Rescue services and water companies search rivers, reservoirs and flooded shafts for people, vehicles and damage. Divers are slow to deploy and can't go deep. These users need a portable tethered underwater inspection vehicle that a small crew can launch from a bank or boat. It shows live pictures while it hovers in any direction, and gives its height over the bottom in cloudy water.

The buyer is an inspection contractor who runs a few vehicles and hangs different instruments on them from job to job, often off-centre. He keeps his reels of 4 mm two-wire tether. He recharges on site, often in rain, so the electronics must stay shut while he does it.

The maker is a small workshop for machined underwater equipment. It has two fitters and no aluminium welder, and its tooling money pays for one injection mould.

| Target | Value |
|---|---|
| Yearly volume | 50 |
| Depth, fresh or salt water | 300 m, IP68 |
| Size, tether unhooked | at most 600 × 450 × 360 mm |
| Mass in air | at most 18 kg |
| Speed ahead | 1.3 m/s for 10 s, 0.7 m/s held |
| Instrument payload, weighed in water | 1 kg |
| Working load at the tether's anchor | 350 N |
| View above and below level | 40° each way |
| Light | 5,000 lm |
| Dive on one charge | 1 h |
| Thrust off after a stop command or lost link | within 0.5 s |
| Works cost | at most €7,000 |

**Design reasoning**

**What the river and the depth ask**

At 300 m the water presses with 1,000 × 9.81 × 300 = 2.9 MPa; I use 3.0 to cover salt water. For drag I assume a frontal area of 0.39 × 0.29 m and a coefficient of 1.05. That gives 100 N at 1.3 m/s and 29 N at 0.7 m/s, without the tether.

**Two hulls, one above the other**

One pressure housing in line would be simplest. The electronics need a 300 mm tube, and the pack with its plug adds 141 + 25 + 48 = 214 mm. With 64 mm of dome in front and 38 mm of cap and cable fittings behind, that makes 616 mm, over the limit of 600. It would also open the electronics at every charge. I therefore put the battery in its own housing, its axis 70 mm above the skids, and the electronics at 210 mm. Two foam floats lie at the top. I estimate the centre of buoyancy 30 mm above the centre of mass, to be checked in a tank.

The frame is two 15 mm HDPE side plates joined by a 12 mm floor and deck. Aluminium plate 4 mm thick would be slimmer. But each side plate, with 64,400 mm² of face, would then weigh 0.44 kg in water, where HDPE just floats. The pair would need about 1.3 litres more foam on top of 4.3. HDPE also routes from sheet without tooling and needs no coating, which the cost limit of €7,000 favours. Floor and deck have 11 mm tenons in 11.2 mm grooves, and the M5 frame screws draw on steel barrel nuts, because threads in HDPE would creep under these screws' pull.

**Eight jets on a limited supply**

Four level thrusters stand at 35° to the keel and four upright ones at the corners. Two upright thrusters would be cheaper, but side by side they can't control pitch. A 1 kg instrument 200 mm ahead of midships makes 2 N m; against 16 × 9.81 × 0.03 = 4.7 N m of righting stiffness, that tips the vehicle by about 23°. Four upright thrusters at a lever of 150 mm correct it with 3.3 N each.

I plan on 50 N forward and 40 N astern for each thruster. The noses face bow and stern, so one pair always runs astern: (2 × 50 + 2 × 40) × cos 35° = 147 N ahead. At 45° it would be 127 N, and this vehicle mostly goes ahead.

A 76 mm propeller in a 78 mm throat, round a 40 mm hub, needs 94 W of ideal jet power for 50 N. At 57% efficiency and 3,500 rpm that is 0.45 N m. The bought outrunner gives 0.5 N m peak but only 0.12 steady. Held thrust is then about 13 N forward and 11 N astern, or 39 N ahead for the four. No gearbox is needed. The motor runs flooded on two plastic bushes, so there is no shaft seal to fail at depth.

The 14.8 V, 18 Ah pack gives 132 A for 10 s; four thrusters at their peak take 4 × 24 = 96 A. Held, all eight take 8 × 4.75 = 38 A.

At 400 thrusters a year, the one mould goes to the nozzle, in polycarbonate: it is the largest plastic piece of the thruster and forms the throat. One slide shapes its mounting pad. Thruster bases, nose cones and propellers are sintered from PA12; only the bases' seats and the propellers' cups are machined. The fairing is vacuum-formed ASA.

**Keeping 3 MPa out without a weld**

The housings are drawn 6061-T6 tube with turned flanges and caps. The electronics tube has a bore of 104.16 and a wall of 3.92 mm. As a long tube without end support it buckles at 2E/(1 − ν²) × (t/D)³ = 7.4 MPa, 2.5 times the load. The battery's tube, with 3.18 mm of wall on a bore of 80.14, reaches 8.6 MPa. A clear acrylic tube would show leaks, but needs over 8 mm of wall just to reach 3 MPa, and it insulates.

Each flange has two radial O-rings. A nylon cord fed through a window locks it in its tube, so no weld or tie rod is needed.

The electronics' rear cap is the most stressed metal of the two housings. Taken as a solid 12 mm disc on its face seal it sees 62 MPa. Between the two power ports, holes and seal recesses leave about 38% of its bending strength, which makes about 165 MPa against a yield of 276.

The eight speed controllers give off about 17 W. They sit on a 6 mm aluminium plate screwed to the rear flange, which the sea cools.

**Seeing**

The camera tilts about the centre of a bought acrylic dome rated for 500 m, so its view through the dome stays alike. Camera and cradle need about 0.005 N m; a micro servo rated at 0.08 drives them directly and stays dry. The dome's tip lies 7 mm behind the foremost line of the side plates, so a flat wall meets plates and lamp bezels first.

Four lamps of about 1,500 lm stand 320 mm apart across the bow, well off the camera's axis, which cuts glare from silt. An echo sounder looks down through the floor.

**Cables, assembly and opening it again**

Every cable enters the two housings through a potted fitting in a plain hole, with its nut inside, so the cable never turns. The rear cap of the electronics carries sixteen ports. Combs under the housing hold most of the cables clear of the propellers.

The fitters build and pot the thrusters first, then the lamps, the battery housing and the electronics. Battery and sounder go on the floor, the electronics and level thrusters on the deck, the upright thrusters on the side plates. These units are screwed together, then lamps, floats and fairing follow.

For service, eight clamp bolts are slackened from below and one cord is drawn: tube and dome slide off over the bow while brackets hold the electronics. For charging, only the battery's rear flange is drawn out, with its cap, and the pack follows on its sled.

The tether hooks to an eye bolt on a bent aluminium bridge. The buyer's 4 mm two-wire tether fits the potted port and the two-wire modem; the link over his longest reel is to be tested.

**Against the brief**

The model has the 5 mm bridge, but doesn't yet have any of the other changes named below: it still has the present deck and binding, the present motors, the 18 Ah pack in its shorter housing, the present foam, and no clips or guard for the loose cables.

- Volume: one injection mould and no welding, as asked. That two fitters can build 50 a year isn't shown; their hours per vehicle have to be added up.
- Size: met. It is 520 mm long over the plates, and the battery cables' bow may add up to 20; 396 wide over screw heads; 319 high over the eye.
- Mass: met as drawn, 16 kg of 18. The heavier motors, pack, deck and foam named below must share the other 2 kg, which is still to be worked out.
- Depth and IP68: to be pressure-tested. The tubes and the cap have the margins above.
- Speed: missed with ten metres of tether across the stream, otherwise to be tested. At static thrust, which falls as the vehicle gathers way, the hull alone leaves at most 47 N spare in the burst and 10 N held. Ten metres of tether across the stream cost about 41 N and 12 N, so the held speed is missed with more than about 8 m across, and the burst's last 6 N, 4% of its thrust, go in the loss under way. Before release the motors need more torque, both steady and peak, and a supply to match, to be worked out from the thrust under way and the tether in the stream; that costs weight and dive time.
- Payload: to be trimmed in a tank. Five steel weights give back 8.1 N and the spare lift is about 1.8 N, against 9.8 N. Nothing is left over, so the floats must grow before release.
- Tether load: missed until deck and binding have held a pull test. Lifting gear is proved at 1.5 times its load, here 525 N. The bridge is therefore 5 mm thick and sees 525 × 105 / 4 over 97.5 mm³, or 141 MPa, against a yield of about 193; at 4 mm it would see 223 MPa and bend. The plastic deck and the taped binding are unproven, and if either gives way, the vehicle may drop on the crew. Before release both must hold 525 N as well: how the deck leads that pull into the side plates, and how the binding grips the tether, has to be worked out and tried.
- View: met, 45° each way.
- Light: 6,000 lm nominal, to be measured.
- Dive time: missed at held full ahead, otherwise to be tested. One hour allows 18 A; lamps and electronics take about 5, which leaves 13 for thrust. Held full ahead takes 19, so the pack then lasts 45 minutes, and at the full steady 45 A it lasts 24. A whole hour at held full ahead needs at least 24 Ah, so a heavier pack in a longer housing, and more foam: does the buyer want that?
- Stop: designed for 0.3 s by a watchdog on the motor switch, to be tested.
- Charging with the electronics shut: met.
- Works cost: not costed; parts, machining and fitters' time must be priced before release. Routed sheet, sintered small pieces, bought motors and the single mould serve it.

Some weak spots stay open. Each level jet crosses the flow of an upright thruster, which costs thrust and disturbs depth; the autopilot must trim that out, and the choice of motors must allow for the loss. The lower lamps' cables rise free in the front thrusters' wash and need clips on the frame. The battery cables can snag at the stern and need a guard there, and they let the sled come only 73 mm aft before its plug must be parted.

design.py (build123d, millimetres) builds the pieces and their assembly, and ends with product, the parts list, where each made piece names the folder of its shop programs. Its other words: bodies: what moves as one, the first standing still; joins: how the copies of a body hold; joints: a tree, each at 0 in the pose drawn; order: each copy with the way it comes from, and how far; show: about six seconds of the product at work; yearly: how many are made in a year; spec: the ratings, loads, sizes and flows of such a product; drives: what moves each axis; tools: tool points with their payload; balances: it walks, flies, swims or balances; harnesses: wires and cables with their ends, holds and runs, cut to length. Part 1 of 3:

FILE: design.py
"""Tethered inspection ROV for 300 m: eight thrusters, tilting camera, four lamps. The bow points to -y."""

from collections import namedtuple
from functools import cache
from math import cos, degrees, radians, sin, tan

from build123d import *


SIDES = (1, -1)
CORNERS = [(1, -1), (-1, -1), (1, 1), (-1, 1)]
BASE = (Align.CENTER, Align.CENTER, Align.MIN)
X, Y, Z = Vector(1, 0, 0), Vector(0, 1, 0), Vector(0, 0, 1)
PITCH = {2: 0.4, 2.5: 0.45, 3: 0.5, 4: 0.7, 5: 0.8, 6: 1, 10: 1.5}  # ISO 261 coarse
CLEAR = {2: 2.4, 2.5: 2.7, 3: 3.4, 4: 4.5, 5: 5.5, 6: 6.6}  # ISO 273


def polar(radius, count, start=0):
    return [(radius * cos(radians(start + 360 * k / count)), radius * sin(radians(start + 360 * k / count))) for k in range(count)]


def mirrored(half):
    """A closed outline from its right half."""
    return half + [(-x, *rest) for x, *rest in reversed(half) if x]


def four(x, y):
    return [(sx * x, sy * y) for sx, sy in CORNERS]


# Frame
LENGTH, WIDTH, HEIGHT = 520, 390, 290
SIDE_T, PANEL_T, SIDE_ROUND = 15, 12, 3
TENON_T, TENON_L = 11, 4  # on the edges of floor and deck, sized from the face on the router's table, so the sheet's scatter of 0.5 does not count
DADO, DADO_W, DADO_LEAD = 3, TENON_T + 0.2, 0.8  # grooves in the side plates take the tenons, over a chamfer
INSIDE = WIDTH / 2 - SIDE_T
PANEL_X = INSIDE + DADO
FLOOR_Z, AXIS_Z = 15, 210  # middle of the floor; middle of the deck and axis of the electronics housing
FLOOR_LOW, FLOOR_TOP = FLOOR_Z - PANEL_T / 2, FLOOR_Z + PANEL_T / 2
DECK_LOW, DECK_TOP = AXIS_Z - PANEL_T / 2, AXIS_Z + PANEL_T / 2
SIDE_OUTLINE = mirrored([(LENGTH / 2, 0, 45), (LENGTH / 2, 205, 150), (215, HEIGHT, 35)])
SIDE_WINDOW = mirrored([(232, 28, 22), (232, 190, 22)])
HANDLE_SLOT = mirrored([(120, 244, 13), (120, 272, 13)])
FLOOR_Y = 212
FLOOR_OUTLINE = mirrored([(PANEL_X, -FLOOR_Y), (PANEL_X, FLOOR_Y)])
FLOOR_WINDOWS = [(x, y, 96, 98) for x, y in four(126, 150)] + [(0, 18, 70, 120)]  # let the vertical jets through
FLOOR_WINDOW_ROUND = 20
FLOOR_SCREWS_Y, DECK_SCREWS_Y, EDGE_HOLE = (-203, 0, 203), (42, 214), 20
BARREL_D, BARREL_X = 8, INSIDE - 10  # each frame screw draws on a steel barrel nut
DECK_OUTLINE = [(58, 4, 3), (PANEL_X, 4), (PANEL_X, 250), (120, 250, 20), (58, 220, 4)]
DECK_WELL_R, WELL_THROAT = 40, 56
CLEAT = (20, 76, 14)  # ties the fore and aft deck panels together under the handle
CLEAT_SIDE_Y, CLEAT_DECK_Y = 30, 14
CLEAT_X, CLEAT_Z = INSIDE - CLEAT[0] / 2, DECK_TOP + CLEAT[2] / 2
BALLAST = (40, 60, 10)  # five leave about 1.8 N of lift in fresh water, on an even keel; they come off for a payload
WASHERS = {4: (4.3, 12, 1), 5: (5.3, 15, 1.2), 6: (6.4, 18, 1.6)}  # ISO 7093: bore, outside, thickness
BALLAST_HOLES = [(-100, -68)] + [(s * x, y) for x, y in ((55, -130), (150, -68), (150, 0), (150, 68)) for s in SIDES]
BALLAST_SPOTS = BALLAST_HOLES[:5]

# Thrusters: z runs downstream from the middle of the mounting pad
THRUSTER_NAMES = [f"{'front' if sy < 0 else 'rear'} {kind} {sx}" for kind in ("level", "upright") for sx, sy in CORNERS]
PAD_R, PAD_HOLES = 49, polar(9.5, 4)  # T200 mounting pattern, 4 x M3 on a circle of 19
PAD_POCKETS = [(0, 0, 35, 5.5, 45), (10, -15.5, 14, 5.5, 90), (8, 12.5, 9, 4.5, 0)]  # cored between the inserts: y, z, long, wide, angle
LEVEL_AT, LEVEL_ANGLE = (98, 196, DECK_LOW - PAD_R), 35  # noses and inlets face bow and stern; each jet passes under a vertical thruster's well, and the autopilot trims that out
UPRIGHT_AT = (INSIDE - PAD_R, 150, 262)
THROAT_R, HUB_R, HUB_WALL, VENT = 39, 20, 2.5, 2.4
NOZZLE_SECTION = [(42, -27, 2), (48.5, -27, 2.5), (48.3, -14, 6), (46.5, -9, 6), (46.2, 17, 1), (40, 17), (THROAT_R - 0.3, 11.5, 20), (THROAT_R, -20.5, 12)]
TAIL_Z, NOSE_Z = (2, 9, 35), (-36, -44, -74)  # rim, start of the curve, tip
FOOT_R, FOOT_W, FOOT_Z, ARM_SCREW_Z = 44, 8, (-25.5, -15), -20.5
ARM_SCREW_R, CORING_R, CORING_Z, DRAFT = 48.1, (41.2, 44.1), -21.5, 0.6
BASE_END, WEB_Z, SPINDLE_END = -21.5, (-30, -27), -8.5
BUSH_SEAT, BUSH_PRESS, BUSH_BORE, BUSH_FLANGE = 7, 7.06, 5.08, 1  # pressed in, the bore closes to 5.05: 0.09 of play on the shaft
STATOR_Z, STATOR_R, STATOR_BORE, TEETH, MAGNETS = (-19.5, -9.5), 13, 10, 9, 12
SPINDLE_R = STATOR_BORE / 2 - 0.05
RING_R, RING_BORE_R, RING_Z = 17, 15.75, (-20, -3)
THRUSTER_CABLE, LEAD_AT, LEAD_R = 6.3, Vector(12.5, 0, -41), 3.75  # the cable and its potted outlet
LEAD_WAY = Vector(1, 0, -1).normalized()
NOSE_SCREWS, NOSE_SEAT_Z = polar(14.5, 2, 90), -43
NOSE_NOTCH = THRUSTER_CABLE + 2  # open to the rim, so the nose goes on and comes off beside the cable
ROTOR_FACE, PROP_SCREWS = -1.5, polar(10, 2)
ROTOR_VENT, ROTOR_VENTS = 4, four(*polar(7.5, 1, 60)[0])  # through rotor base and propeller, close to the hub: air leaves the bell and water runs through the motor
THRUST_R, THRUST_T = 5, 0.5  # DIN 988 shim ring, bonded to the hub, which runs on the bush's flange
SHAFT_D, SHAFT_RUN, SHAFT_PRESS, SHAFT_END, SHAFT_FLAT = 5, 4.96, 5.03, -38, 2
HEAD_D, HEAD_SEAT, HEAD_Z = 6.5, 7, ROTOR_FACE - 1.2  # the shaft's head carries the thrust astern
ROTOR_HUB_Z = SPINDLE_END + BUSH_FLANGE + 0.1 + THRUST_T
ROTOR_SECTION = [(SHAFT_D / 2, ROTOR_HUB_Z), (THRUST_R, ROTOR_HUB_Z), (THRUST_R, -6), (RING_BORE_R - 0.45, -6), (RING_BORE_R - 0.05, -5.6), (RING_BORE_R - 0.05, RING_Z[1]),
                 (RING_R, RING_Z[1]), (RING_R, ROTOR_FACE), (HEAD_SEAT / 2, ROTOR_FACE), (HEAD_SEAT / 2, HEAD_Z), (SHAFT_D / 2, HEAD_Z)]
SHAFT_SECTION = [(0, SHAFT_END), (SHAFT_RUN / 2 - 0.4, SHAFT_END), (SHAFT_RUN / 2, SHAFT_END + 0.4), (SHAFT_RUN / 2, ROTOR_HUB_Z),
                 (SHAFT_PRESS / 2, ROTOR_HUB_Z + 0.4), (SHAFT_PRESS / 2, HEAD_Z), (HEAD_D / 2, HEAD_Z), (HEAD_D / 2, ROTOR_FACE - 0.2), (0, ROTOR_FACE - 0.2)]
COLLAR_R, COLLAR_L, SET_SCREW_L, SET_SCREW_ANGLE = 5, 6, 4, 135  # DIN 705 A 5
COLLAR_Z = WEB_Z[0] - BUSH_FLANGE - 0.1 - COLLAR_L / 2
COLLAR_SECTION = [(SHAFT_D / 2, -COLLAR_L / 2), (COLLAR_R, -COLLAR_L / 2), (COLLAR_R, COLLAR_L / 2), (SHAFT_D / 2, COLLAR_L / 2)]
FLAT_END = COLLAR_Z + 2.1
PROP_R, PROP_Z, BLADES, BLADE_Z, BLADE_EDGE = 38, (-20.5, 1), 3, -7.5, 0.9
CUP_R = RING_R + 0.1  # machined, so that the propeller runs true on the magnet ring
BLADE_SECTIONS = [(14, 24, 3.2, 39), (26, 33, 2.6, 25), (39, 32, 2, 17)]  # radius, chord, thickness, blade angle

# Pressure housings, to the 4 inch and 3 inch locking series; O-rings AS568-154, -150 and -148
Housing = namedtuple("Housing", "bore outside flange plug opening screw_r face_ring")
MAIN = Housing(104.16, 112, 114.3, 103.95, 88, 54, 95)
PACK = Housing(80.14, 86.5, 88.9, 79.95, 62, 41.8, 69.5)
TUBE_L, PLUG_L, RIM_L, CAP_FACE, CAP_PILOT, CAP_SCREWS = 300, 19.1, 7.9, 10, 2, 6
CORD, GROOVE_W, RADIAL_GLAND, FACE_GLAND = 2.62, 3.6, 2.08, 2
RADIAL_RINGS_Z, LOCK_Z, LOCK_CORD, LOCK_GROOVE = (-10, -15), -5.2, 2.6, 3  # from the tube's end
LOCK_OUT, LOCK_IN = 1.8, 1.2  # the cord's channel, 3 x 3, reaches so far to each side of the bore
LOCK_WINDOW, LOCK_TAIL, LOCK_KNOB = (26, 5.5), 30, (5, 5)  # the cord runs in along the tangent through a window: long, deep
MOUTH, MOUTH_Z = 0.7, (-6.9, -8.4)  # the O-rings pass groove, window and slot free in the wider mouth, and close on a 25 degree ramp
PRY_SLOT, PRY_ANGLES = (14, 8, 2), (30, 150, 210, 330)  # in the flange's rim, for a blade to lever it out: long, wide, deep
KEY_D, KEY_L, KEY_Z, KEY_PROUD, KEY_SLOT = 2.5, 8, -1.9, 3, (3, 4.5)
MAIN_Y, PACK_Y, PACK_Z = -39, 16, 70  # the dome's tip stays 7 behind the side plates' bow
CAP_Y = MAIN_Y + TUBE_L / 2 + RIM_L + CAP_FACE
TRAY_R, PLATE_SCREW_ANGLE, ROD_ANGLE = 47, 13, 45  # the flange's inner M3 circle of 94
PLATE_SCREWS, RODS = four(*polar(TRAY_R, 1, PLATE_SCREW_ANGLE)[0]), polar(TRAY_R, 4, ROD_ANGLE)
TRAY_THREAD = 7
DOME_R, DOME_WALL, DOME_RISE, DOME_FOOT = 43.5, 3.75, 9, (51.5, 5)
DOME_Y = MAIN_Y - TUBE_L / 2 - RIM_L - DOME_RISE
DOME_RING_T = 7.5
DOME_RING_SECTION = [(DOME_FOOT[0] + 0.15, 0), (MAIN.flange / 2, 0), (MAIN.flange / 2, DOME_RING_T), (48.5, DOME_RING_T), (47.5, DOME_RING_T - 1),
                     (47.5, DOME_FOOT[1]), (DOME_FOOT[0] + 0.15, DOME_FOOT[1])]

# Ports, as (x, z) from the housing's axis: plain holes for M10 and M12 x 1.5 bulkhead fittings, each with a nut inside
Port = namedtuple("Port", "d seat head_r flats nut bore cup")
M10, M12 = Port(10, 15, 8.5, 13, 13, 6.5, 10), Port(12, 17, 10, 16, 15, 8, 13)
PORT_PITCH, PORT_PLAY, PORT_SEAT, PORT_RING, PORT_NECK, PORT_RELIEF, PORT_NUT_T = 1.5, 0.2, 1.5, 2, 3, (0.95, 2.5), 4
OUTER_PORTS = ["rear level 1", "rear upright 1", "valve", "tether", "depth", "rear upright -1", "rear level -1", "front upright -1", "lamps -1", "sonar", "lamps 1", "front upright 1"]
INNER_PORTS = ["minus", "plus", "front level -1", "front level 1"]
MAIN_PORTS = {**dict(zip(OUTER_PORTS, polar(36, 12))), **dict(zip(INNER_PORTS, polar(16, 4, 45)))}  # a socket 20 across turns on each M10 hexagon
PACK_PORTS = dict(zip(["pack minus", "pack plus", "switch", "pack valve"], polar(12.5, 2) + polar(21, 2, 90)))  # the two cables enter right behind the plug's poles
POWER_PORTS = ["plus", "minus", "pack plus", "pack minus"]
GLAND_L, GLAND_HEX, GLAND_STEM, CUP_FLOOR, JACKET_END = 20, 8, 18, 4, 11  # the jacket ends in the cup, so that the resin seals each core
VALVE_L, SENSOR_L, SWITCH_L = 7, 16, 12
SMALL_CABLE, POWER_CABLE, TETHER = 5.3, 9, 4
CORES = {THRUSTER_CABLE: 5.2, SMALL_CABLE: 3.8, POWER_CABLE: 7.1, TETHER: 2.2}  # each cable's cores, across their bundle

# Clamps
CLAMP_W, SADDLE_W, EAR_ROUND, LINER_T, LINER_SET = 25, 20, 4.5, 2, 1.6
CLAMP_Y, CLAMP_WALL, CLAMP_EAR = 75, 6, (84, 8)
CLAMP_R = MAIN.outside / 2 + LINER_SET
CLAMP_BOLTS = four(76, 6.5)
SADDLE_Y, SADDLE_R, SADDLE_GAP, STRAP_WALL, STRAP_EAR = 90, PACK.outside / 2 + LINER_SET, 1, 5, (63, 7)
SADDLE_OUTLINE = mirrored([(38, FLOOR_TOP - PACK_Z), (STRAP_EAR[0], -16, 6), (STRAP_EAR[0], -SADDLE_GAP)])
STRAP_SCREW_X, SADDLE_SCREW_X, SADDLE_THREAD = 57, 31, 9
BRACKET, BRACKET_X, BRACKET_HOLE, BRACKET_SCREW_X, BRACKET_THREAD = (40, 15, 3), 66, 9.5, 16, 6  # angle: long, leg, wall
CAP_THREADS = [(s * (BRACKET_X - BRACKET_SCREW_X), PANEL_T / 2 + BRACKET_HOLE) for s in SIDES]
BRACKET_BOLTS = [(s * BRACKET_X, CAP_Y + BRACKET_HOLE) for s in SIDES]
COMB_T, COMB_W, COMB_R = 3, 10, 72
COMB_SEATS = {"sonar": (0, SMALL_CABLE), "front level": (10, THRUSTER_CABLE), "lamps": (25, SMALL_CABLE), "front upright": (40, THRUSTER_CABLE),
              "rear upright": (55, THRUSTER_CABLE)}  # degrees from below

SPLITTER, SPLITTER_AT = (24, 32, 12), (162, 62)
CLIP_AT, CLIP_BORE, CLIP_T, CLIP_REACH, CLIP_RISE = (112, 56), 6, 2.4, 10, 4.3

# Fairing and floats
FAIRING_WALL, FAIRING_LOW, FAIRING_X, FAIRING_Y = 2, DECK_TOP + 0.5, INSIDE - 0.5, 252
SHOULDER, CROWN = (112, 263), (80, 286)
SHOULDER_ROUND, CROWN_ROUND, BROW_ROUND = 20, 12, 5
BOW_SLOPE, SCOOP_X, SCOOP_ANGLE, SCOOP_ROUND, SCOOP_DRAFT = 33, 120, 19, 110, 4
ARCH_R, WELL_R, GRIP = 60, 51, (22, 100, 12)  # finger room behind the handles: depth, length, radius
FLOAT_POST, BOW_POST = (140, 66), (122, 209)
POSTS = four(*FLOAT_POST) + four(*BOW_POST)
POST_R, POST_L, POST_STUD, POST_THREAD, POST_NECK = 5, SHOULDER[1] - FAIRING_WALL - DECK_TOP, PANEL_T, 10, (1.95, 1.5)
POST_SECTION = [(0, -POST_STUD), (1.9, -POST_STUD), (2.5, 0.6 - POST_STUD), (2.5, -POST_NECK[1]), (POST_NECK[0], -POST_NECK[1]), (POST_NECK[0], 0), (POST_R, 0), (POST_R, POST_L), (0, POST_L)]
FLOAT_X, FLOAT_Y, FLOAT_GAP, TUNNEL_R = (0.5, 179), 218, 0.3, 58
FLOAT_END = [(FLOAT_X[1], FLOAT_Y), (120, FLOAT_Y), (84, 202, 10), (62, 202), (62, 170, 8.5), (FLOAT_X[0], 170)]  # inside the fairing's brow and round the bridge
# over clamps, cap brackets, the bridge's feet and the thrusters' screws: at y, wide, out to x, up to z
FLOAT_POCKETS = [(CLAMP_Y, 30, 68, 275), (CLAMP_Y, 30, 88, 231), (136, 30, 88, 233), (186, 34, 84, 234), (LEVEL_AT[1], 26, 112, 219)]
FLOAT_POCKET_ROUND = 6

# Tether anchor: bridge
ANCHOR_Y, BRIDGE_W, BRIDGE_T, BRIDGE_BEND, BRIDGE_LEG, BRIDGE_FOOT = 186, 30, 5, 7.5, 55, 80
BRIDGE_H = CROWN[1] - FAIRING_WALL - DECK_TOP - 1.5
BRIDGE_SCREWS = four(67, 9)  # through bolts close to the legs, with large washers under the deck
BRIDGE_BOLTS = [(x, ANCHOR_Y + y) for x, y in BRIDGE_SCREWS]
EYE_R, EYE_WIRE, EYE_RISE, EYE_SLOT = 14, 8, 18, (44, 24)  # the fairing lifts off over the eye
HOOK_SPAN, HOOK_WIRE, HOOK_R, HOOK_LEAN = 60, 6, (9, 13), (28, 9)
THIMBLE_R, THIMBLE_HOLE, THIMBLE_T, THIMBLE_ANGLE = 19, 11.5, 7, 36
BINDING_X, BINDING_L, BINDING_R, BINDING_LEGS, BINDING_LAP = 58, 24, 8.5, 4, 8

# Lamps: z runs forward from the bezel's face
LAMP_X, LAMP_Y, LAMP_Z = 160, -LENGTH / 2, (181, 66)
LAMP_R, LAMP_HEAD_R, LAMP_THREAD, BEZEL_R, BEZEL_L = 16, 17.5, 1, 19.5, 14  # M35 x 1
GLASS_R, GLASS_Z, LAMP_ROOM_R, LAMP_SEAT_Z, LAMP_FLOOR_Z, LAMP_END = 16.5, (-7, -2), 12.5, -17, -40, -52
LAMP_WELL_R, LAMP_RING, LAMP_GLAND, LAMP_GROOVE = 10, 1.5, 1.15, (14, 16)  # the glass bears on the land inside the groove, 2.5 from its edge
LAMP_PORT_Z = LAMP_END + PORT_NECK + 0.5
LAMP_SECTION = [(M10.d / 2, LAMP_PORT_Z), ((M10.d + PORT_PLAY) / 2, LAMP_PORT_Z), ((M10.d + PORT_PLAY) / 2, LAMP_END + PORT_SEAT), (M10.seat / 2, LAMP_END + PORT_SEAT),
                (M10.seat / 2, LAMP_END), (LAMP_R - 2, LAMP_END), (LAMP_R, LAMP_END + 2), (LAMP_R, -BEZEL_L), (LAMP_HEAD_R - 0.7, -BEZEL_L), (LAMP_HEAD_R, 0.7 - BEZEL_L),
                (LAMP_HEAD_R, GLASS_Z[0] - 0.7), (LAMP_HEAD_R - 0.7, GLASS_Z[0]), (LAMP_ROOM_R + 0.2, GLASS_Z[0]), (LAMP_ROOM_R, GLASS_Z[0] - 0.3),
                (LAMP_ROOM_R, LAMP_SEAT_Z), (LAMP_WELL_R, LAMP_SEAT_Z), (LAMP_WELL_R, LAMP_FLOOR_Z), (M10.d / 2, LAMP_FLOOR_Z)]
BEZEL_SECTION = [(LAMP_HEAD_R, -BEZEL_L), (BEZEL_R, -BEZEL_L), (BEZEL_R, -1.5), (BEZEL_R - 1.5, 0), (13.5, 0), (12.5, -1), (12.5, GLASS_Z[1]),
                 (GLASS_R + 0.2, GLASS_Z[1]), (GLASS_R + 0.2, -4.5), (LAMP_HEAD_R, -4.5)]
BOARD_T, HEAT_PAD = 1.6, (1.5, 1.2)  # the pad free and squeezed
LAMP_BOARD_Z = LAMP_SEAT_Z + HEAT_PAD[1]
LAMP_BOARD_R = LAMP_ROOM_R - 0.2
REFLECTOR_SECTION = [(9.5, LAMP_BOARD_Z + BOARD_T), (LAMP_ROOM_R - 0.1, LAMP_BOARD_Z + BOARD_T), (LAMP_ROOM_R - 0.1, GLASS_Z[0]), (11.6, GLASS_Z[0])]
LAMP_CLAMP_W, LAMP_CLAMP_WALL, LAMP_CLAMP_Y, LAMP_SCREW_DROP, LAMP_LUG = 12, 3.2, -239.5, 23, 14

# Sonar on the floor: an echo sounder that gives the height over the bottom
SONAR_AT, SONAR_R, SONAR_H, SONAR_SCREWS = (98, -73), 28, 64, polar(20, 4, 45)
TRANSDUCER_R, SONAR_WINDOW_R = 13.5, 14  # it looks down through the floor, its face flush with the underside and guarded by the skids

# Inside the electronics housing, y as in the product and z from the housing's axis
FLANGE_IN = MAIN_Y + TUBE_L / 2 - PLUG_L
HEAT_T, HEAT_X, HEAT_L, HEAT_FOOT, HEAT_WINDOW = 6, 49, 62, (8, 30), (25, 28, 8)  # foot: thick, high; window: out to x, long, radius
ESC, ESC_X, ESC_HOLES, ESC_TERMINAL, ESC_LEADS_Y = (17, 32, 5), (11, 32), [(5.5, -12), (-5.5, -2)], (15.5, 8, 11), 4
ESC_Y = FLANGE_IN - HEAT_L + ESC[1] / 2
TERMINAL_PITCH, TERMINAL_Z = 5, 7
ESC_SPOTS = {"front level": (ESC_X[0], -1), "front upright": (ESC_X[1], -1), "rear level": (ESC_X[1], 1), "rear upright": (ESC_X[0], 1)}  # x, and above or below the plate
ESC_SEATS = [(int(name[-2:]) * x, up) for name in THRUSTER_NAMES for x, up in [ESC_SPOTS[name[:-2].strip()]]]
ESC_THREADS = [(x + up * u, ESC_Y + v) for x, up in ESC_SEATS for u, v in ESC_HOLES]
ESC_SOCKETS, ESC_SOCKET_PITCH = [(-x, 23 * up) for x, up in ESC_SEATS], 5  # MR60, on the power board, seen from astern
BATTERY_PADS, BATTERY_PAD_HOLE = {"plus": (19, 35), "minus": (-19, 35)}, 4.4
ROD_L, POWER_R, POWER_NOTCH = 80, 51, (22, 42)
POWER_Y = FLANGE_IN - ROD_L - BOARD_T
TRAY_RING_Y, TRAY_DISC_Y, TRAY_DISC_T, TRAY_DISC_R, TRAY_Z, TRAY_BOSS = -5, -162, 4, 51.6, (-14, -11), 4
COMPUTER, COMPUTER_Y, HAT, HAT_X, HAT_RISE = (85, 56), -99.5, (65, 56), -10, 11
HAT_HOLES = four(29, 24.5)  # Raspberry Pi HAT, 58 x 49
MODEM, MODEM_AT, MODEM_HOLES = (64, 46), (12, -92), [(x - 6, y) for x, y in four(23, 20)]
CAMERA_BOARD, CAMERA_Z, CAMERA_HOLES, CAMERA_PLUG = 32, -16, four(14, 14), (-8, 0, -22.6)
CHEEK_X, SERVO_X, SERVO_EARS, PIVOT_D = (10, 14.5), 27.3, (8.6, -19.2), 3
MOUNT_T, MOUNT_ARM_X, MOUNT_SCREWS = 4, -25, polar(31, 2)
MOUNT_Z = DOME_Y - TRAY_DISC_Y
TILT = 45
COMPUTER_PORTS = {"ethernet": (17.75, 16, 21, 13.5), "usb 3": (-1, 14.5, 17, 16), "usb 2": (-19, 14.5, 17, 16)}  # y, wide, long, high
MODEM_PORTS = {"ethernet": (0, 16, 21, 13.5), "supply": (-16, 8, 8, 6), "tether": (16, 8, 8, 6)}
SERVO_CASE, SERVO_W, SERVO_EAR_T, SPLINE_D, SPLINE_TOP = (-16.7, 6.1), 12.2, 2.5, 4.8, 13.8
HORN_R, HORN_ARM, HORN_T, HORN_HUB = 3.5, (15.5, 5), 1.5, 2.7
SERVO_ARM_T, PRINT_PLAY = 5.5, 0.3
TRAY_CLIPS = [(35, -137, 0), (39, -58, 0)]
PROBE, PROBE_R = (10, 5, 3), 47.5
SIGNAL_LINK = [*(f"PWM{n}" for n in range(1, 9)), "LIGHT", "SONAR_TX", "SONAR_RX", "LEAK", "ARMED", "+3V3", "GND"]  # power board to autopilot, from pin 1
POWER_LINK, SENSE_LINK = ["+5V", "GND", "AMPS", "VOLTS"], ["SDA", "GND", "SCL", "TRIPPED"]
LAMP_PINS, SONAR_PINS, DEPTH_PINS, SERVO_PINS = ["VLAMP", "LIGHT", "GND"], ["VSONAR", "SONAR_TX", "SONAR_RX", "GND"], ["+3V3", "SCL", "SDA", "GND"], ["TILT", "+5V", "GND"]
STUD, STANDOFF_THREAD = 6, 9

# Inside the battery housing
BATTERY_R, BATTERY_L = 37, 141
PACK_LEAD_L, PACK_LEAD_R, PACK_LEADS = 25, 3.5, polar(8, 2)  # the pack's own leads bring its sockets close to the rear cap
BATTERY_SOCKET, SOCKET_FACE, SOCKET_HOLE, SOCKET_HOLE_PITCH = 48, (37, 17), 3.7, 19.1  # SB50 housing and its two mounting holes
SOCKET_MOUTH = BATTERY_L / 2 + PACK_LEAD_L + BATTERY_SOCKET
SOCKET_SEAT_Z, SOCKET_SEAT_W, SOCKET_PIN = SOCKET_MOUTH - 28, 12, (3, 16)  # two pins, half in the cradle, take the force of plugging
SOCKET_HOLES = [(s * SOCKET_HOLE_PITCH / 2, -SOCKET_FACE[1] / 2, SOCKET_SEAT_Z) for s in SIDES]
SWITCH_SOCKET = (10, 8, 12)  # JST XH, sleeved onto the SB50
SWITCH_SOCKET_Y = (SOCKET_FACE[1] + SWITCH_SOCKET[1]) / 2
BATTERY_AHEAD = 50  # the pack lies forward in its tube to trim the bow down
CRADLE_WALL, CRADLE_LIP, CRADLE_PLAY, CRADLE_GAP = 4, 9, 0.3, 2
LIP_RELIEF = 30  # the lips end so far from each bulkhead, and are free to spring over the pack
NOTCH_AT, NOTCH_D, NOTCH_DEPTH, LUG_TAPER = (0, -25), 20, 7, 4  # in the flange's bore; the cradle's lug finds it and keeps the pack upright
PAD_RING, PAD_T, BATTERY_PAD = (3, 11), 6, 4.5  # rings of soft EPDM sponge, free and squeezed: under 40 N each, and only one bears on the plugs
CRADLE_NOSE = BATTERY_AHEAD - TUBE_L / 2 - RIM_L + CAP_PILOT + BATTERY_PAD


def outline(corners, plane=Plane.XY):
    """A sketch through corners (x, y) or (x, y, radius)."""
    with BuildSketch(plane) as sketch:
        Polygon(*[c[:2] for c in corners], align=None)
        for x, y, radius in (c for c in corners if len(c) == 3):
            fillet(sketch.vertices().sort_by_distance((x, y, 0))[0], radius)
    return sketch.sketch


def section(corners):
    return outline(corners, Plane.XZ)


def rod(radius, z0, z1, spots=((0, 0),), mode=Mode.ADD):
    with Locations(*[(x, y, min(z0, z1)) for x, y in spots]):
        Cylinder(radius, abs(z1 - z0), align=BASE, mode=mode)


def holes(d, z0, z1, spots=((0, 0),)):
    rod(d / 2, z0, z1, spots, Mode.SUBTRACT)


def block(xs, ys, zs, mode=Mode.ADD):
    with Locations((min(xs), min(ys), min(zs))):
        Box(*(abs(b - a) for a, b in (xs, ys, zs)), align=Align.MIN, mode=mode)


def bore(d, depth, starts, way, mode=Mode.SUBTRACT):
    with Locations(*[Plane(start, z_dir=way) for start in starts]):
        Cylinder(d / 2, depth, align=BASE, mode=mode)


def tapped(size, depth, starts, way):
    """Blind threads, drilled three pitches deeper."""
    bore(size, depth, starts, way)
    bore(size - PITCH[size], depth + 3 * PITCH[size], starts, way)


def frame(origin, z_dir, x_dir=None):
    return Plane(origin, x_dir=x_dir, z_dir=z_dir).location


def spot(place, *point):
    return (place * Pos(*point)).position


def level_thruster(sx, sy):
    tail = Vector(sx * sin(radians(LEVEL_ANGLE)), -sy * cos(radians(LEVEL_ANGLE)), 0)
    return frame((sx * LEVEL_AT[0], sy * LEVEL_AT[1], LEVEL_AT[2]), tail, Z)


def upright_thruster(sx, sy):
    return frame((sx * UPRIGHT_AT[0], sy * UPRIGHT_AT[1], UPRIGHT_AT[2]), Z, X * sx)


def wells(radius, corners):
    """Openings round the vertical thrusters, each with a throat to the side plate."""
    with BuildSketch() as sketch:
        for sx, sy in corners:
            with Locations((sx * UPRIGHT_AT[0], sy * UPRIGHT_AT[1])):
                Circle(radius)
                with Locations((sx * 30, 0)):
                    Rectangle(60, WELL_THROAT)
    return sketch.sketch


def grips(sides):
    with BuildSketch() as sketch:
        with Locations(*[(s * INSIDE, 0) for s in sides]):
            RectangleRounded(2 * GRIP[0], GRIP[1], GRIP[2])
    return sketch.sketch


# ---------------------------------------------------------------- frame

FRAME_SCREWS = [(y, FLOOR_Z) for y in FLOOR_SCREWS_Y] + [(s * y, AXIS_Z) for y in DECK_SCREWS_Y for s in SIDES] + [(s * CLEAT_SIDE_Y, CLEAT_Z) for s in SIDES]
SIDE_HOLES = {5: FRAME_SCREWS,
              4: [(s * LAMP_CLAMP_Y, z - LAMP_SCREW_DROP) for s in SIDES for z in LAMP_Z],
              3: [(s * UPRIGHT_AT[1] + u, UPRIGHT_AT[2] + v) for s in SIDES for u, v in PAD_HOLES]}
FLOOR_HOLES = {6: BALLAST_HOLES,
               5: [(x, PACK_Y + y) for x, y in four(SADDLE_SCREW_X, SADDLE_Y)],
               4: [(SONAR_AT[0] + x, SONAR_AT[1] + y) for x, y in SONAR_SCREWS]}
DECK_HOLES = {5: [(x, y) for x, y in BRIDGE_BOLTS if x > 0],
              4: [(x, CLAMP_Y + y) for x, y in CLAMP_BOLTS if x > 0] + [(CLEAT_X, CLEAT_DECK_Y), BRACKET_BOLTS[0]],
              3: [tuple(spot(level_thruster(1, 1), PAD_R, u, v))[:2] for u, v in PAD_HOLES]}
DECK_THREADS = {5: [FLOAT_POST, BOW_POST], 4: [SPLITTER_AT, CLIP_AT]}
FLOOR_BARRELS = [(s * BARREL_X, y) for s in SIDES for y in FLOOR_SCREWS_Y]
DECK_BARRELS = [(BARREL_X, y) for y in DECK_SCREWS_Y]


def side_shape():
    with BuildSketch() as shape:
        add(outline(SIDE_OUTLINE))
        add(outline(SIDE_WINDOW), mode=Mode.SUBTRACT)
        add(outline(HANDLE_SLOT), mode=Mode.SUBTRACT)
    return shape.sketch


def dados():
    """One groove for the floor and one for each deck panel. A tenon is flush with one face, and one of the two deck panels lies turned over."""
    off, grooves = (PANEL_T - TENON_T) / 2, []
    for y, z, long in ((0, FLOOR_Z - off, 2 * FLOOR_Y), *((s * LENGTH / 4, AXIS_Z - s * off, LENGTH / 2) for s in SIDES)):
        with BuildSketch() as shape:
            with Locations((y, z)):
                SlotCenterToCenter(long, DADO_W)
        grooves.append(shape.sketch)
    return grooves


def rebate(side):
    block((side * (PANEL_X - TENON_L), side * PANEL_X), (-LENGTH / 2, LENGTH / 2), (TENON_T - PANEL_T / 2, PANEL_T / 2), Mode.SUBTRACT)


def make_side_plate():
    with BuildPart() as plate:
        extrude(side_shape(), SIDE_T)
        fillet(plate.edges().group_by(Axis.Z)[-1], SIDE_ROUND)
        for dado in dados():
            extrude(dado, DADO, mode=Mode.SUBTRACT)
            extrude(Pos(0, 0, DADO_LEAD) * dado, -DADO_LEAD, taper=-45, mode=Mode.SUBTRACT)
        for size, spots in SIDE_HOLES.items():
            holes(CLEAR[size], 0, SIDE_T, spots)
    return plate.part


def floor_shape():
    with BuildSketch() as shape:
        add(outline(FLOOR_OUTLINE))
        for x, y, wide, long in FLOOR_WINDOWS:
            with Locations((x, y)):
                RectangleRounded(wide, long, FLOOR_WINDOW_ROUND, mode=Mode.SUBTRACT)
        with Locations(SONAR_AT):
            Circle(SONAR_WINDOW_R, mode=Mode.SUBTRACT)
    return shape.sketch


def make_floor():
    with BuildPart() as floor:
        extrude(floor_shape(), PANEL_T / 2, both=True)
        for size, spots in FLOOR_HOLES.items():
            holes(CLEAR[size], -PANEL_T, PANEL_T, spots)
        holes(BARREL_D, -PANEL_T, PANEL_T, FLOOR_BARRELS)
        for s in SIDES:
            rebate(s)
            bore(CLEAR[5], EDGE_HOLE, [(s * PANEL_X, y, 0) for y in FLOOR_SCREWS_Y], X * -s)
    return floor.part


def deck_shape():
    with BuildSketch() as shape:
        add(outline(DECK_OUTLINE))
        add(wells(DECK_WELL_R, [(1, 1)]), mode=Mode.SUBTRACT)
    return shape.sketch


def make_deck_panel():
    with BuildPart() as panel:
        extrude(deck_shape(), PANEL_T / 2, both=True)
        for size, spots in DECK_HOLES.items():
            holes(CLEAR[size], -PANEL_T, PANEL_T, spots)
        for size, spots in DECK_THREADS.items():
            holes(size, -PANEL_T, PANEL_T, spots)
        holes(BARREL_D, -PANEL_T, PANEL_T, DECK_BARRELS)
        rebate(1)
        bore(CLEAR[5], EDGE_HOLE, [(PANEL_X, y, 0) for y in DECK_SCREWS_Y], -X)
    return panel.part


def make_deck_cleat():
    with BuildPart() as cleat:
        Box(*CLEAT)
        holes(CLEAR[4], -CLEAT[2], CLEAT[2], [(0, s * CLEAT_DECK_Y) for s in SIDES])
        holes(BARREL_D, -CLEAT[2], CLEAT[2], [(BARREL_X - CLEAT_X, s * CLEAT_SIDE_Y) for s in SIDES])
        bore(CLEAR[5], CLEAT[0], [(CLEAT[0] / 2, s * CLEAT_SIDE_Y, 0) for s in SIDES], -X)
    return cleat.part


def make_ballast():
    with BuildPart() as weight:
        Box(*BALLAST, align=BASE)
        holes(6, 0, BALLAST[2])
    return weight.part


# ---------------------------------------------------------------- fairing, floats and tether anchor

def hood_section(inset, low, reach):
    """The fairing's cross-section, set in from its outer face, from z = low and out to x = reach."""
    run, rise = SHOULDER[0] - CROWN[0], CROWN[1] - SHOULDER[1]
    shift = inset * rise / (run + (run**2 + rise**2) ** 0.5)
    return mirrored([(reach, low), (reach, SHOULDER[1] - inset), (SHOULDER[0] - shift, SHOULDER[1] - inset, SHOULDER_ROUND + inset),
                     (CROWN[0] - shift, CROWN[1] - inset, CROWN_ROUND - inset)])


@cache
def hood(inset, low, reach):
    """The solid under the fairing's face: shoulders and crown, sloping ends, and a scoop round the dome and round the tether."""
    high = CROWN[1] + 10
    with BuildPart() as body:
        extrude(outline(hood_section(inset, low, reach), Plane.XZ), LENGTH, both=True)
        ends = [(FAIRING_Y - inset / cos(radians(BOW_SLOPE)) - (z - FAIRING_LOW) * tan(radians(BOW_SLOPE)), z) for z in (low, high)]
        extrude(outline(mirrored(ends), Plane.YZ), WIDTH, both=True, mode=Mode.INTERSECT)
        brows = [e for e in body.edges() if e.bounding_box().min.Z > SHOULDER[1] - inset - 1 and abs(e.center().Y) > 100]
        fillet(brows, BROW_ROUND - inset)
        slope, lean = tan(radians(SCOOP_ANGLE)), tan(radians(SCOOP_DRAFT))
        apex = FAIRING_Y - SCOOP_X * slope - inset / cos(radians(SCOOP_ANGLE)) + (FAIRING_LOW - low + 1) * lean
        for s in SIDES:
            scoop = [(0, s * apex, SCOOP_ROUND + inset), (WIDTH, s * (apex + WIDTH * slope)), (-WIDTH, s * (apex + WIDTH * slope))]
            extrude(outline(scoop, Plane.XY.offset(low - 1)), high - low, dir=Vector(0, -s * lean, 1).normalized(), mode=Mode.SUBTRACT)
    return body.part


def eye_slot():
    with BuildSketch() as shape:
        with Locations((0, ANCHOR_Y)):
            SlotOverall(*EYE_SLOT)
    return shape.sketch


def make_fairing():
    with BuildPart() as fairing:
        add(hood(0, FAIRING_LOW, FAIRING_X))
        add(hood(FAIRING_WALL, FAIRING_LOW - 5, FAIRING_X + 5), mode=Mode.SUBTRACT)
        bore(2 * ARCH_R, LENGTH, [(0, -LENGTH / 2, AXIS_Z)], Y)
        extrude(wells(WELL_R, CORNERS), HEIGHT, mode=Mode.SUBTRACT)
        extrude(grips(SIDES), HEIGHT, mode=Mode.SUBTRACT)
        holes(CLEAR[4], SHOULDER[1] - 5, HEIGHT, POSTS)
        extrude(eye_slot(), HEIGHT, mode=Mode.SUBTRACT)
    return fairing.part


def float_shape():
    with BuildSketch() as shape:
        add(outline(FLOAT_END + [(x, -y, *rest) for x, y, *rest in reversed(FLOAT_END)]))
        add(wells(WELL_R, [(1, 1), (1, -1)]), mode=Mode.SUBTRACT)
        add(grips([1]), mode=Mode.SUBTRACT)
    return shape.sketch


def float_section():
    with BuildSketch(Plane.XZ) as shape:
        add(outline(hood_section(FAIRING_WALL + FLOAT_GAP, DECK_TOP, INSIDE)))
        with Locations((0, AXIS_Z)):
            Circle(TUNNEL_R, mode=Mode.SUBTRACT)
    return shape.sketch


def make_float():
    with BuildPart() as foam:
        extrude(float_section(), LENGTH / 2, both=True)
        extrude(float_shape(), HEIGHT, mode=Mode.INTERSECT)
        for y, wide, reach, top in FLOAT_POCKETS:
            with BuildSketch(Plane.XY.offset(DECK_TOP)):
                with Locations(*[(0, s * y) for s in SIDES]):
                    RectangleRounded(2 * reach, wide, FLOAT_POCKET_ROUND)
            extrude(amount=top - DECK_TOP, mode=Mode.SUBTRACT)
        holes(2 * POST_R + 0.5, DECK_TOP, HEIGHT, POSTS)
    return foam.part


def make_fairing_post():
    with BuildPart() as post:
        revolve(section(POST_SECTION), Axis.Z)
        tapped(4, POST_THREAD, [(0, 0, POST_L)], -Z)
    return post.part


def make_anchor_bridge():
    t, r, leg = BRIDGE_T, BRIDGE_BEND, BRIDGE_LEG
    half = [(leg - t, BRIDGE_H - t, r), (leg - t, 0, r + t), (BRIDGE_FOOT, 0), (BRIDGE_FOOT, t), (leg, t, r), (leg, BRIDGE_H, r + t)]
    with BuildPart() as bridge:
        extrude(outline(mirrored(half), Plane.XZ), BRIDGE_W / 2, both=True)
        holes(CLEAR[5], 0, t, BRIDGE_SCREWS)
        holes(CLEAR[6], BRIDGE_H - t, BRIDGE_H)
    return bridge.part


def drop(radius, tip, plane=Plane.XY):
    """A circle drawn out to a point at x = tip."""
    x = radius**2 / tip
    y = (radius**2 - x**2) ** 0.5
    with BuildSketch(plane) as shape:
        with BuildLine():
            ThreePointArc((x, y), (-radius, 0), (x, -y))
            Polyline((x, -y), (tip, 0), (x, y))
        make_face()
    return shape.sketch


def make_thimble():
    core, tip = THIMBLE_R - TETHER / 2 - 0.2, BINDING_X - BINDING_L / 2
    with BuildPart() as thimble:
        extrude(drop(core, tip + 3), THIMBLE_T / 2, both=True)
        for s in SIDES:  # cheeks keep the tether in its groove
            extrude(drop(THIMBLE_R, tip + 10, Plane.XY.offset(s * THIMBLE_T / 2)), -s * 1.2)
        block((tip, tip + 20), (-10, 10), (-5, 5), Mode.SUBTRACT)
        block((tip - 5, tip + BINDING_LAP), (-1.5, 1.5), (-THIMBLE_T / 2, THIMBLE_T / 2))  # the binding laps over this tip
        extrude(drop(THIMBLE_HOLE, 17), THIMBLE_T, both=True, mode=Mode.SUBTRACT)
    return thimble.part


def make_tether_binding():
    with BuildPart() as binding:
        bore(2 * BINDING_R, BINDING_L, [(-BINDING_L / 2, 0, 0)], X, Mode.ADD)
        fillet(binding.edges().filter_by(GeomType.CIRCLE), 1.5)
        for x, s in ((-7, -1), (0, 1), (7, 1)):  # three ties over the tape
            bore(2 * BINDING_R + 2.4, 4, [(x - 2, 0, 0)], X, Mode.ADD)
            block((x - 2.5, x + 2.5), (s * BINDING_R, s * (BINDING_R + 5)), (-2.5, 2.5))
        bore(TETHER, BINDING_L, [(-BINDING_L / 2, s * BINDING_LEGS, 0) for s in SIDES], X)
        block((-BINDING_L / 2, BINDING_LAP - BINDING_L / 2), (-1.5, 1.5), (-THIMBLE_T / 2, THIMBLE_T / 2), Mode.SUBTRACT)
    return binding.part


def make_eye_bolt():
    with BuildPart() as bolt:
        revolve(section([(0, -13), (2.4, -13), (3, -12.4), (3, 0), (10, 0), (10, 2.7), (2.2, 6), (0, 6)]), Axis.Z)
        with Locations(Plane.XZ.shift_origin((0, 0, EYE_RISE))):
            Torus(EYE_R, EYE_WIRE / 2)
    return bolt.part


def make_snap_hook():
    """Pear-shaped, in the yz plane; the bars that it holds lie at z = 0 and z = HOOK_SPAN."""
    small, large = HOOK_R
    low, high = small - (HOOK_WIRE + EYE_WIRE) / 2 - 0.2, HOOK_SPAN - large + 8.3
    lean = (large - small) / (high - low)
    across = (1 - lean**2) ** 0.5
    a, b = (small * across, low - small * lean), (large * across, high - large * lean)
    with BuildPart() as hook:
        with BuildLine(Plane.YZ) as path:
            back = Line(a, b)
            ThreePointArc(b, (0, high + large), (-b[0], b[1]))
            Line((-b[0], b[1]), (-a[0], a[1]))
            ThreePointArc((-a[0], a[1]), (0, low - small), a)
        with BuildSketch(Plane((0, *a), z_dir=(0, b[0] - a[0], b[1] - a[1]))):
            Circle(HOOK_WIRE / 2)
        sweep(path=path.wire())
        gate = Vector(0, a[0] - b[0], b[1] - a[1])
        bore(HOOK_WIRE + 3, 0.4 * back.length, [Vector(0, -a[0], a[1]) + gate * 0.4], gate, Mode.ADD)  # screw sleeve of the gate
    return hook.part


# ---------------------------------------------------------------- thruster

def ogive(stations, inset=0, draft=0):
    rim, start, tip = stations
    radius, way = HUB_R - inset, 1 if tip > rim else -1
    with BuildSketch(Plane.XZ) as shape:
        with BuildLine():
            Polyline((1, tip - way * 1.2 * inset), (0, tip - way * 1.2 * inset), (0, rim), (radius + draft, rim), (radius, start))
            Bezier((radius, start), (radius, start + 0.6 * (tip - start) - way * 0.6 * inset), (1, tip - way * 1.2 * inset))
        make_face()
    return shape.sketch


def make_nozzle():
    with BuildPart() as coring:  # the wall is cored out from its tail
        with BuildSketch(Plane.XY.offset(CORING_Z)):
            Circle(CORING_R[1])
            Circle(CORING_R[0], mode=Mode.SUBTRACT)
            with PolarLocations(CORING_R[0], 4, 45):
                Rectangle(10, 2.4, mode=Mode.SUBTRACT)
            with Locations((CORING_R[0], 0)):
                Rectangle(12, 30, mode=Mode.SUBTRACT)
        extrude(amount=40, taper=-DRAFT)
        with BuildSketch(Plane.XY.offset(FOOT_Z[1] + 2.5)):
            with PolarLocations(FOOT_R, 4):
                Rectangle(12, FOOT_W + 4.5)
        extrude(amount=-15, taper=-DRAFT, mode=Mode.SUBTRACT)
    with BuildPart() as nozzle:
        revolve(section(NOZZLE_SECTION), Axis.Z)
        revolve(ogive(TAIL_Z, 0, -0.15), Axis.Z)
        with BuildSketch(*[Plane((x, y, 9), x_dir=Z, z_dir=(x, y, 0)) for x, y in polar(HUB_R - 2, 4, 45)]):  # tail vanes
            Ellipse(5.5, 1.5)
        extrude(amount=THROAT_R + 6 - HUB_R)
        add(coring.part, mode=Mode.SUBTRACT)
        revolve(ogive(TAIL_Z, HUB_WALL, 0.15), Axis.Z, mode=Mode.SUBTRACT)
        holes(VENT, TAIL_Z[1], TAIL_Z[2])  # lets trapped air out
        with BuildSketch(Plane.YZ.offset(PAD_R)):
            RectangleRounded(22, 22, 5, rotation=45)
            with Locations((0, -15)):
                SlotOverall(18, 11, rotation=90)
        extrude(amount=FOOT_R - PAD_R - 1, taper=-2)
        for s, (y, z, long, wide, angle) in ((s, pocket) for pocket in PAD_POCKETS for s in SIDES):
            with BuildSketch(Plane.YZ.offset(PAD_R)):
                with Locations((s * y, z)):
                    SlotOverall(long, wide, rotation=s * angle)
            extrude(amount=-7.5, taper=2, mode=Mode.SUBTRACT)
        bore(4, 6.5, [(PAD_R, u, v) for u, v in PAD_HOLES], -X)
        with BuildSketch(Plane.XY.offset(FOOT_Z[1])):  # seats of the base's four arms
            with PolarLocations(FOOT_R - 4, 4):
                Rectangle(8, FOOT_W + 0.3)
        extrude(amount=-15, taper=-DRAFT, mode=Mode.SUBTRACT)
        with PolarLocations(0, 4):
            with Locations(Plane((ARM_SCREW_R, 0, ARM_SCREW_Z), z_dir=X)):
                CounterSinkHole(1.4, 2.35, 6, 90)
    return nozzle.part


def make_thruster_base():
    with BuildPart() as arm:
        with BuildSketch(Plane((HUB_R - 1.5, 0, (NOSE_Z[0] + BASE_END) / 2), x_dir=Z, z_dir=X)):
            Ellipse(6.5, 2.5)
        with BuildSketch(Plane((FOOT_R - 1, 0, ARM_SCREW_Z), x_dir=Z, z_dir=X)):
            Ellipse(4.8, 2.5)
        loft()
        extrude(section([(THROAT_R, FOOT_Z[1]), (FOOT_R, FOOT_Z[1]), (FOOT_R, FOOT_Z[0]), (FOOT_R - 1.7, FOOT_Z[0])]), FOOT_W / 2, both=True)
        bore(2, 7, [(FOOT_R, 0, ARM_SCREW_Z)], -X)
    with BuildPart() as base:
        rod(HUB_R, NOSE_Z[0], BASE_END)
        holes(2 * (HUB_R - HUB_WALL), NOSE_Z[0], WEB_Z[0])
        holes(2 * (HUB_R - HUB_WALL), WEB_Z[1], BASE_END)
        with PolarLocations(0, 4):
            add(arm.part)
        rod(6, WEB_Z[1], STATOR_Z[0])
        rod(SPINDLE_R, STATOR_Z[0], SPINDLE_END)
        rod(3.5, NOSE_Z[0], WEB_Z[0], NOSE_SCREWS)
        holes(2.3, NOSE_Z[0], WEB_Z[1], NOSE_SCREWS)
        holes(BUSH_SEAT, WEB_Z[0], SPINDLE_END)
        holes(2 * LEAD_R + 0.6, *WEB_Z, polar(LEAD_AT.X, 2))  # cable outlet, and a way for cooling water
        with PolarLocations(HUB_R - 1, 1, SET_SCREW_ANGLE):  # a key reaches the collar through this notch
            block((-3, 3), (-2.2, 2.2), (NOSE_Z[0], COLLAR_Z + 2.2), Mode.SUBTRACT)
    return base.part

def make_nose_cone():
    with BuildPart() as room:
        revolve(ogive(NOSE_Z, HUB_WALL), Axis.Z)
        holes(9, NOSE_Z[0], NOSE_Z[2], NOSE_SCREWS)
    with BuildPart() as cone:
        revolve(ogive(NOSE_Z), Axis.Z)
        add(room.part, mode=Mode.SUBTRACT)
        holes(VENT, NOSE_Z[1], NOSE_Z[2])  # drain
        holes(3.2, NOSE_Z[0], NOSE_SEAT_Z, NOSE_SCREWS)
        holes(6.2, NOSE_SEAT_Z, NOSE_Z[2], NOSE_SCREWS)
        bore(NOSE_NOTCH, HUB_R, [LEAD_AT], LEAD_WAY)
        out = LEAD_AT + LEAD_WAY * HUB_R
        extrude(section([(LEAD_AT.X, NOSE_Z[0]), (LEAD_AT.X, LEAD_AT.Z), (out.X, out.Z), (out.X, NOSE_Z[0])]), NOSE_NOTCH / 2, both=True, mode=Mode.SUBTRACT)
    return cone.part


@cache
def make_right_propeller():
    with BuildPart() as blade:
        for radius, chord, thick, angle in BLADE_SECTIONS:
            with BuildSketch(Plane((radius, 0, BLADE_Z), x_dir=(0, *polar(1, 1, angle)[0]), z_dir=X)):
                with BuildLine():  # a lens section, which pulls equally both ways
                    for s in SIDES:
                        ThreePointArc((s * chord / 2, s * BLADE_EDGE / 2), (0, s * thick / 2), (-s * chord / 2, s * BLADE_EDGE / 2))
                        Line((-s * chord / 2, s * BLADE_EDGE / 2), (-s * chord / 2, -s * BLADE_EDGE / 2))
                make_face()
        loft()
        rod(PROP_R, *PROP_Z, mode=Mode.INTERSECT)
    with BuildPart() as propeller:
        rod(HUB_R, *PROP_Z)
        with PolarLocations(0, BLADES, 60):
            add(blade.part)
        revolve(section([(0, PROP_Z[0]), (CUP_R + 0.5, PROP_Z[0]), (CUP_R, PROP_Z[0] + 0.5), (CUP_R, ROTOR_FACE), (0, ROTOR_FACE)]), Axis.Z, mode=Mode.SUBTRACT)
        holes(CLEAR[3], ROTOR_FACE, PROP_Z[1], PROP_SCREWS)
        holes(ROTOR_VENT, ROTOR_FACE, PROP_Z[1], ROTOR_VENTS)
    return propeller.part


def make_left_propeller():
    with BuildPart() as propeller:
        add(make_right_propeller())
        mirror(about=Plane.XZ, mode=Mode.REPLACE)
    return propeller.part


def make_rotor_base():
    with BuildPart() as base:
        revolve(section(ROTOR_SECTION), Axis.Z)
        holes(3, ROTOR_HUB_Z, ROTOR_FACE, PROP_SCREWS)
        holes(ROTOR_VENT, ROTOR_HUB_Z, ROTOR_FACE, ROTOR_VENTS)
    return base.part


def make_thrust_washer():
    with BuildPart() as washer:
        rod(THRUST_R, -THRUST_T, 0)
        holes(SHAFT_D + 0.1, -THRUST_T, 0)
    return washer.part


def make_rotor_shaft():
    with BuildPart() as shaft:
        revolve(section(SHAFT_SECTION), Axis.Z)
        block((SHAFT_FLAT, SHAFT_D), (-SHAFT_D, SHAFT_D), (SHAFT_END, FLAT_END), Mode.SUBTRACT)
    return shaft.part


def make_shaft_collar():
    with BuildPart() as collar:
        revolve(section(COLLAR_SECTION), Axis.Z)
        bore(3, COLLAR_R, [(COLLAR_R, 0, 0)], -X)
    return collar.part


@cache
def make_stator_stack():
    with BuildPart() as stack:
        with BuildSketch(Plane.XY.offset(STATOR_Z[0])):
            Circle(7)
            with PolarLocations(9.5, TEETH):
                Rectangle(6, 2.2)
            with PolarLocations(STATOR_R, TEETH):
                Rectangle(2.6, 6.5)
            Circle(STATOR_R, mode=Mode.INTERSECT)
            Circle(STATOR_BORE / 2, mode=Mode.SUBTRACT)
        extrude(amount=STATOR_Z[1] - STATOR_Z[0])
    return stack.part


def make_stator_winding():
    with BuildPart() as winding:
        with BuildSketch(*[Plane((x, y, sum(STATOR_Z) / 2), x_dir=Z, z_dir=(x, y, 0)) for x, y in polar(7.3, TEETH)]):
            RectangleRounded(STATOR_Z[1] - STATOR_Z[0] + 3, 5, 1.5)
        extrude(amount=4.3)
        revolve(section([(7, -22.5), (12, -22.5), (12, -20.5), (7, -20.5)]), Axis.Z)  # potted star point
        rod(LEAD_R, LEAD_AT.Z, BASE_END, [(LEAD_AT.X, 0)])
        bore(THRUSTER_CABLE + 0.6, 6, [LEAD_AT - LEAD_WAY], LEAD_WAY, Mode.ADD)
        with BuildSketch(Plane.XY.offset(WEB_Z[1])):
            with Locations((LEAD_AT.X, 0)):
                Circle(3 * LEAD_R)
                Circle(LEAD_R + 0.1, mode=Mode.SUBTRACT)
        extrude(amount=-25, mode=Mode.SUBTRACT)
        add(make_stator_stack(), mode=Mode.SUBTRACT)
    return winding.part


def make_magnet_ring():
    with BuildPart() as ring:
        rod(RING_R, *RING_Z)
        holes(2 * RING_BORE_R, *RING_Z)
        with PolarLocations(0, MAGNETS):
            block((STATOR_R + 0.5, RING_BORE_R + 0.2), (-2.8, 2.8), STATOR_Z)
    return ring.part


def make_bush():
    with BuildPart() as bush:
        revolve(section([(BUSH_BORE / 2, -4), (3.2, -4), (BUSH_PRESS / 2, -3.5), (BUSH_PRESS / 2, 0), (5.5, 0), (5.5, BUSH_FLANGE), (BUSH_BORE / 2, BUSH_FLANGE)]), Axis.Z)
    return bush.part


# ---------------------------------------------------------------- pressure housings

def groove(radius, root, middle, width):
    return [(radius, middle - width / 2), (root, middle - width / 2), (root, middle + width / 2), (radius, middle + width / 2)]


def tube_section(h):
    end, r = TUBE_L / 2, h.bore / 2
    half = [(r, end + MOUTH_Z[1]), (r + MOUTH, end + MOUTH_Z[0]), *groove(r + MOUTH, r + LOCK_OUT, end + LOCK_Z, LOCK_GROOVE),
            (r + MOUTH, end - 1), (r + MOUTH + 0.4, end), (h.outside / 2, end)]
    return half + [(radius, -z) for radius, z in reversed(half)]


def flange_section(h):
    r = h.plug / 2
    seals = [p for z in reversed(RADIAL_RINGS_Z) for p in groove(r, h.bore / 2 - RADIAL_GLAND, z, GROOVE_W)]
    return [(h.opening / 2, -PLUG_L), (r - 0.6, -PLUG_L), (r, 1.2 - PLUG_L), *seals, *groove(r, h.bore / 2 - LOCK_IN, LOCK_Z, LOCK_GROOVE),
            (r, 0), (h.flange / 2, 0), (h.flange / 2, RIM_L), (h.opening / 2, RIM_L)]


def cap_section(h):
    """A flat cap with a pilot that centres it in the flange."""
    pilot = h.opening / 2 - 0.1
    return [(0, -CAP_PILOT), (pilot - 0.5, -CAP_PILOT), (pilot, 0.5 - CAP_PILOT), (pilot, 0), (h.flange / 2, 0), (h.flange / 2, CAP_FACE), (0, CAP_FACE)]


def cap_screws(h):
    return polar(h.screw_r, CAP_SCREWS)


def pry_slots(h):
    with BuildSketch() as shape:
        for angle in PRY_ANGLES:
            with PolarLocations((h.bore + PRY_SLOT[1]) / 2 + 0.2, 1, angle):
                SlotOverall(*PRY_SLOT[:2], rotation=90)
    return shape.sketch


def tube(h):
    with BuildPart() as part:
        revolve(section(tube_section(h)), Axis.Z)
        with BuildSketch(Plane.XZ.offset(h.outside / 2)):  # takes the key pin
            with Locations(*[(0, s * TUBE_L / 2) for s in SIDES]):
                SlotOverall(2 * KEY_SLOT[1], KEY_SLOT[0], rotation=90)
        extrude(amount=-6, mode=Mode.SUBTRACT)
        with BuildSketch(Plane.XZ.offset(-h.outside / 2)):  # lets the cord in
            with Locations(*[(0, s * (TUBE_L / 2 + LOCK_Z)) for s in SIDES]):
                SlotOverall(LOCK_WINDOW[0], LOCK_GROOVE)
        extrude(amount=LOCK_WINDOW[1], mode=Mode.SUBTRACT)
    return part.part


def flange(h, tray_holes=()):
    with BuildPart() as part:
        revolve(section(flange_section(h)), Axis.Z)
        with BuildSketch(Plane.XY.offset(RIM_L)):
            Circle(h.face_ring / 2 + GROOVE_W)
            Circle(h.face_ring / 2, mode=Mode.SUBTRACT)
        extrude(amount=-FACE_GLAND, mode=Mode.SUBTRACT)
        holes(3, 0, RIM_L, cap_screws(h))
        bore(KEY_D, KEY_L - KEY_PROUD + 0.5, [(0, -h.plug / 2, KEY_Z)], Y)
        extrude(pry_slots(h), PRY_SLOT[2], mode=Mode.SUBTRACT)
        if tray_holes:
            tapped(3, TRAY_THREAD, [(x, y, -PLUG_L) for x, y in tray_holes], Z)
        else:
            holes(NOTCH_D, -PLUG_L, NOTCH_DEPTH - PLUG_L, [NOTCH_AT])
    return part.part


def port_size(name):
    return M12 if name in POWER_PORTS else M10


def from_astern(ports, size):
    return [(-x, z) for name, (x, z) in ports.items() if port_size(name) is size]


def cap(h, ports=None, threads=()):
    with BuildPart() as part:
        revolve(section(cap_section(h)), Axis.Z)
        holes(3.2, 0, CAP_FACE, cap_screws(h))
        for size in (M10, M12) if ports else ():
            holes(size.d + PORT_PLAY, -CAP_PILOT, CAP_FACE, from_astern(ports, size))
            holes(size.seat, CAP_FACE - PORT_SEAT, CAP_FACE, from_astern(ports, size))
        if threads:
            tapped(3, BRACKET_THREAD, [(x, y, CAP_FACE) for x, y in threads], -Z)
    return part.part


def make_main_tube():
    return tube(MAIN)


def make_battery_tube():
    return tube(PACK)


def make_main_flange():
    return flange(MAIN, PLATE_SCREWS + RODS)


def make_battery_flange():
    return flange(PACK)


def make_main_cap():
    return cap(MAIN, MAIN_PORTS, CAP_THREADS)


def make_battery_rear_cap():
    return cap(PACK, PACK_PORTS)


def make_battery_front_cap():
    return cap(PACK)


def make_dome():
    outer = DOME_R + DOME_WALL
    with BuildPart() as dome:
        with BuildSketch(Plane.XZ):
            with BuildLine():
                Polyline((DOME_R, DOME_RISE), (DOME_R, 0), (DOME_FOOT[0], 0), DOME_FOOT, (outer, DOME_FOOT[1]), (outer, DOME_RISE))
                CenterArc((0, DOME_RISE), outer, 0, 90)
                Line((0, DOME_RISE + outer), (0, DOME_RISE + DOME_R))
                CenterArc((0, DOME_RISE), DOME_R, 0, 90)
            make_face()
        revolve(axis=Axis.Z)
    return dome.part


def make_dome_ring():
    with BuildPart() as ring:
        revolve(section(DOME_RING_SECTION), Axis.Z)
        holes(3.2, 0, DOME_RING_T, cap_screws(MAIN))
    return ring.part


def port_section(size, head):
    """The outside of a bulkhead fitting: thread, relief, the neck that carries the seal and pilots in the hole, and the head."""
    r = size.d / 2
    return [(r - 1, -GLAND_STEM), (r, 1 - GLAND_STEM), *groove(r, r - PORT_RELIEF[0], -PORT_NECK - PORT_RELIEF[1] / 2, PORT_RELIEF[1]), (r, 0),
            (size.head_r, 0), (size.head_r, head - 0.6), (size.head_r - 0.6, head)]


def gland_section(size):
    return [(size.bore / 2, -GLAND_STEM), *port_section(size, GLAND_L), (size.cup / 2, GLAND_L), (size.cup / 2, CUP_FLOOR), (size.bore / 2, CUP_FLOOR)]


def solid_section(head):
    return [(0, -GLAND_STEM), *port_section(M10, head), (0, head)]


def round_hexagon(size, z):
    """What is milled off a head to leave its hexagon."""
    with BuildSketch(Plane.XY.offset(z)) as shape:
        Circle(size.head_r + 1)
        RegularPolygon(size.flats / 2, 6, major_radius=False, mode=Mode.SUBTRACT)
    return shape.sketch
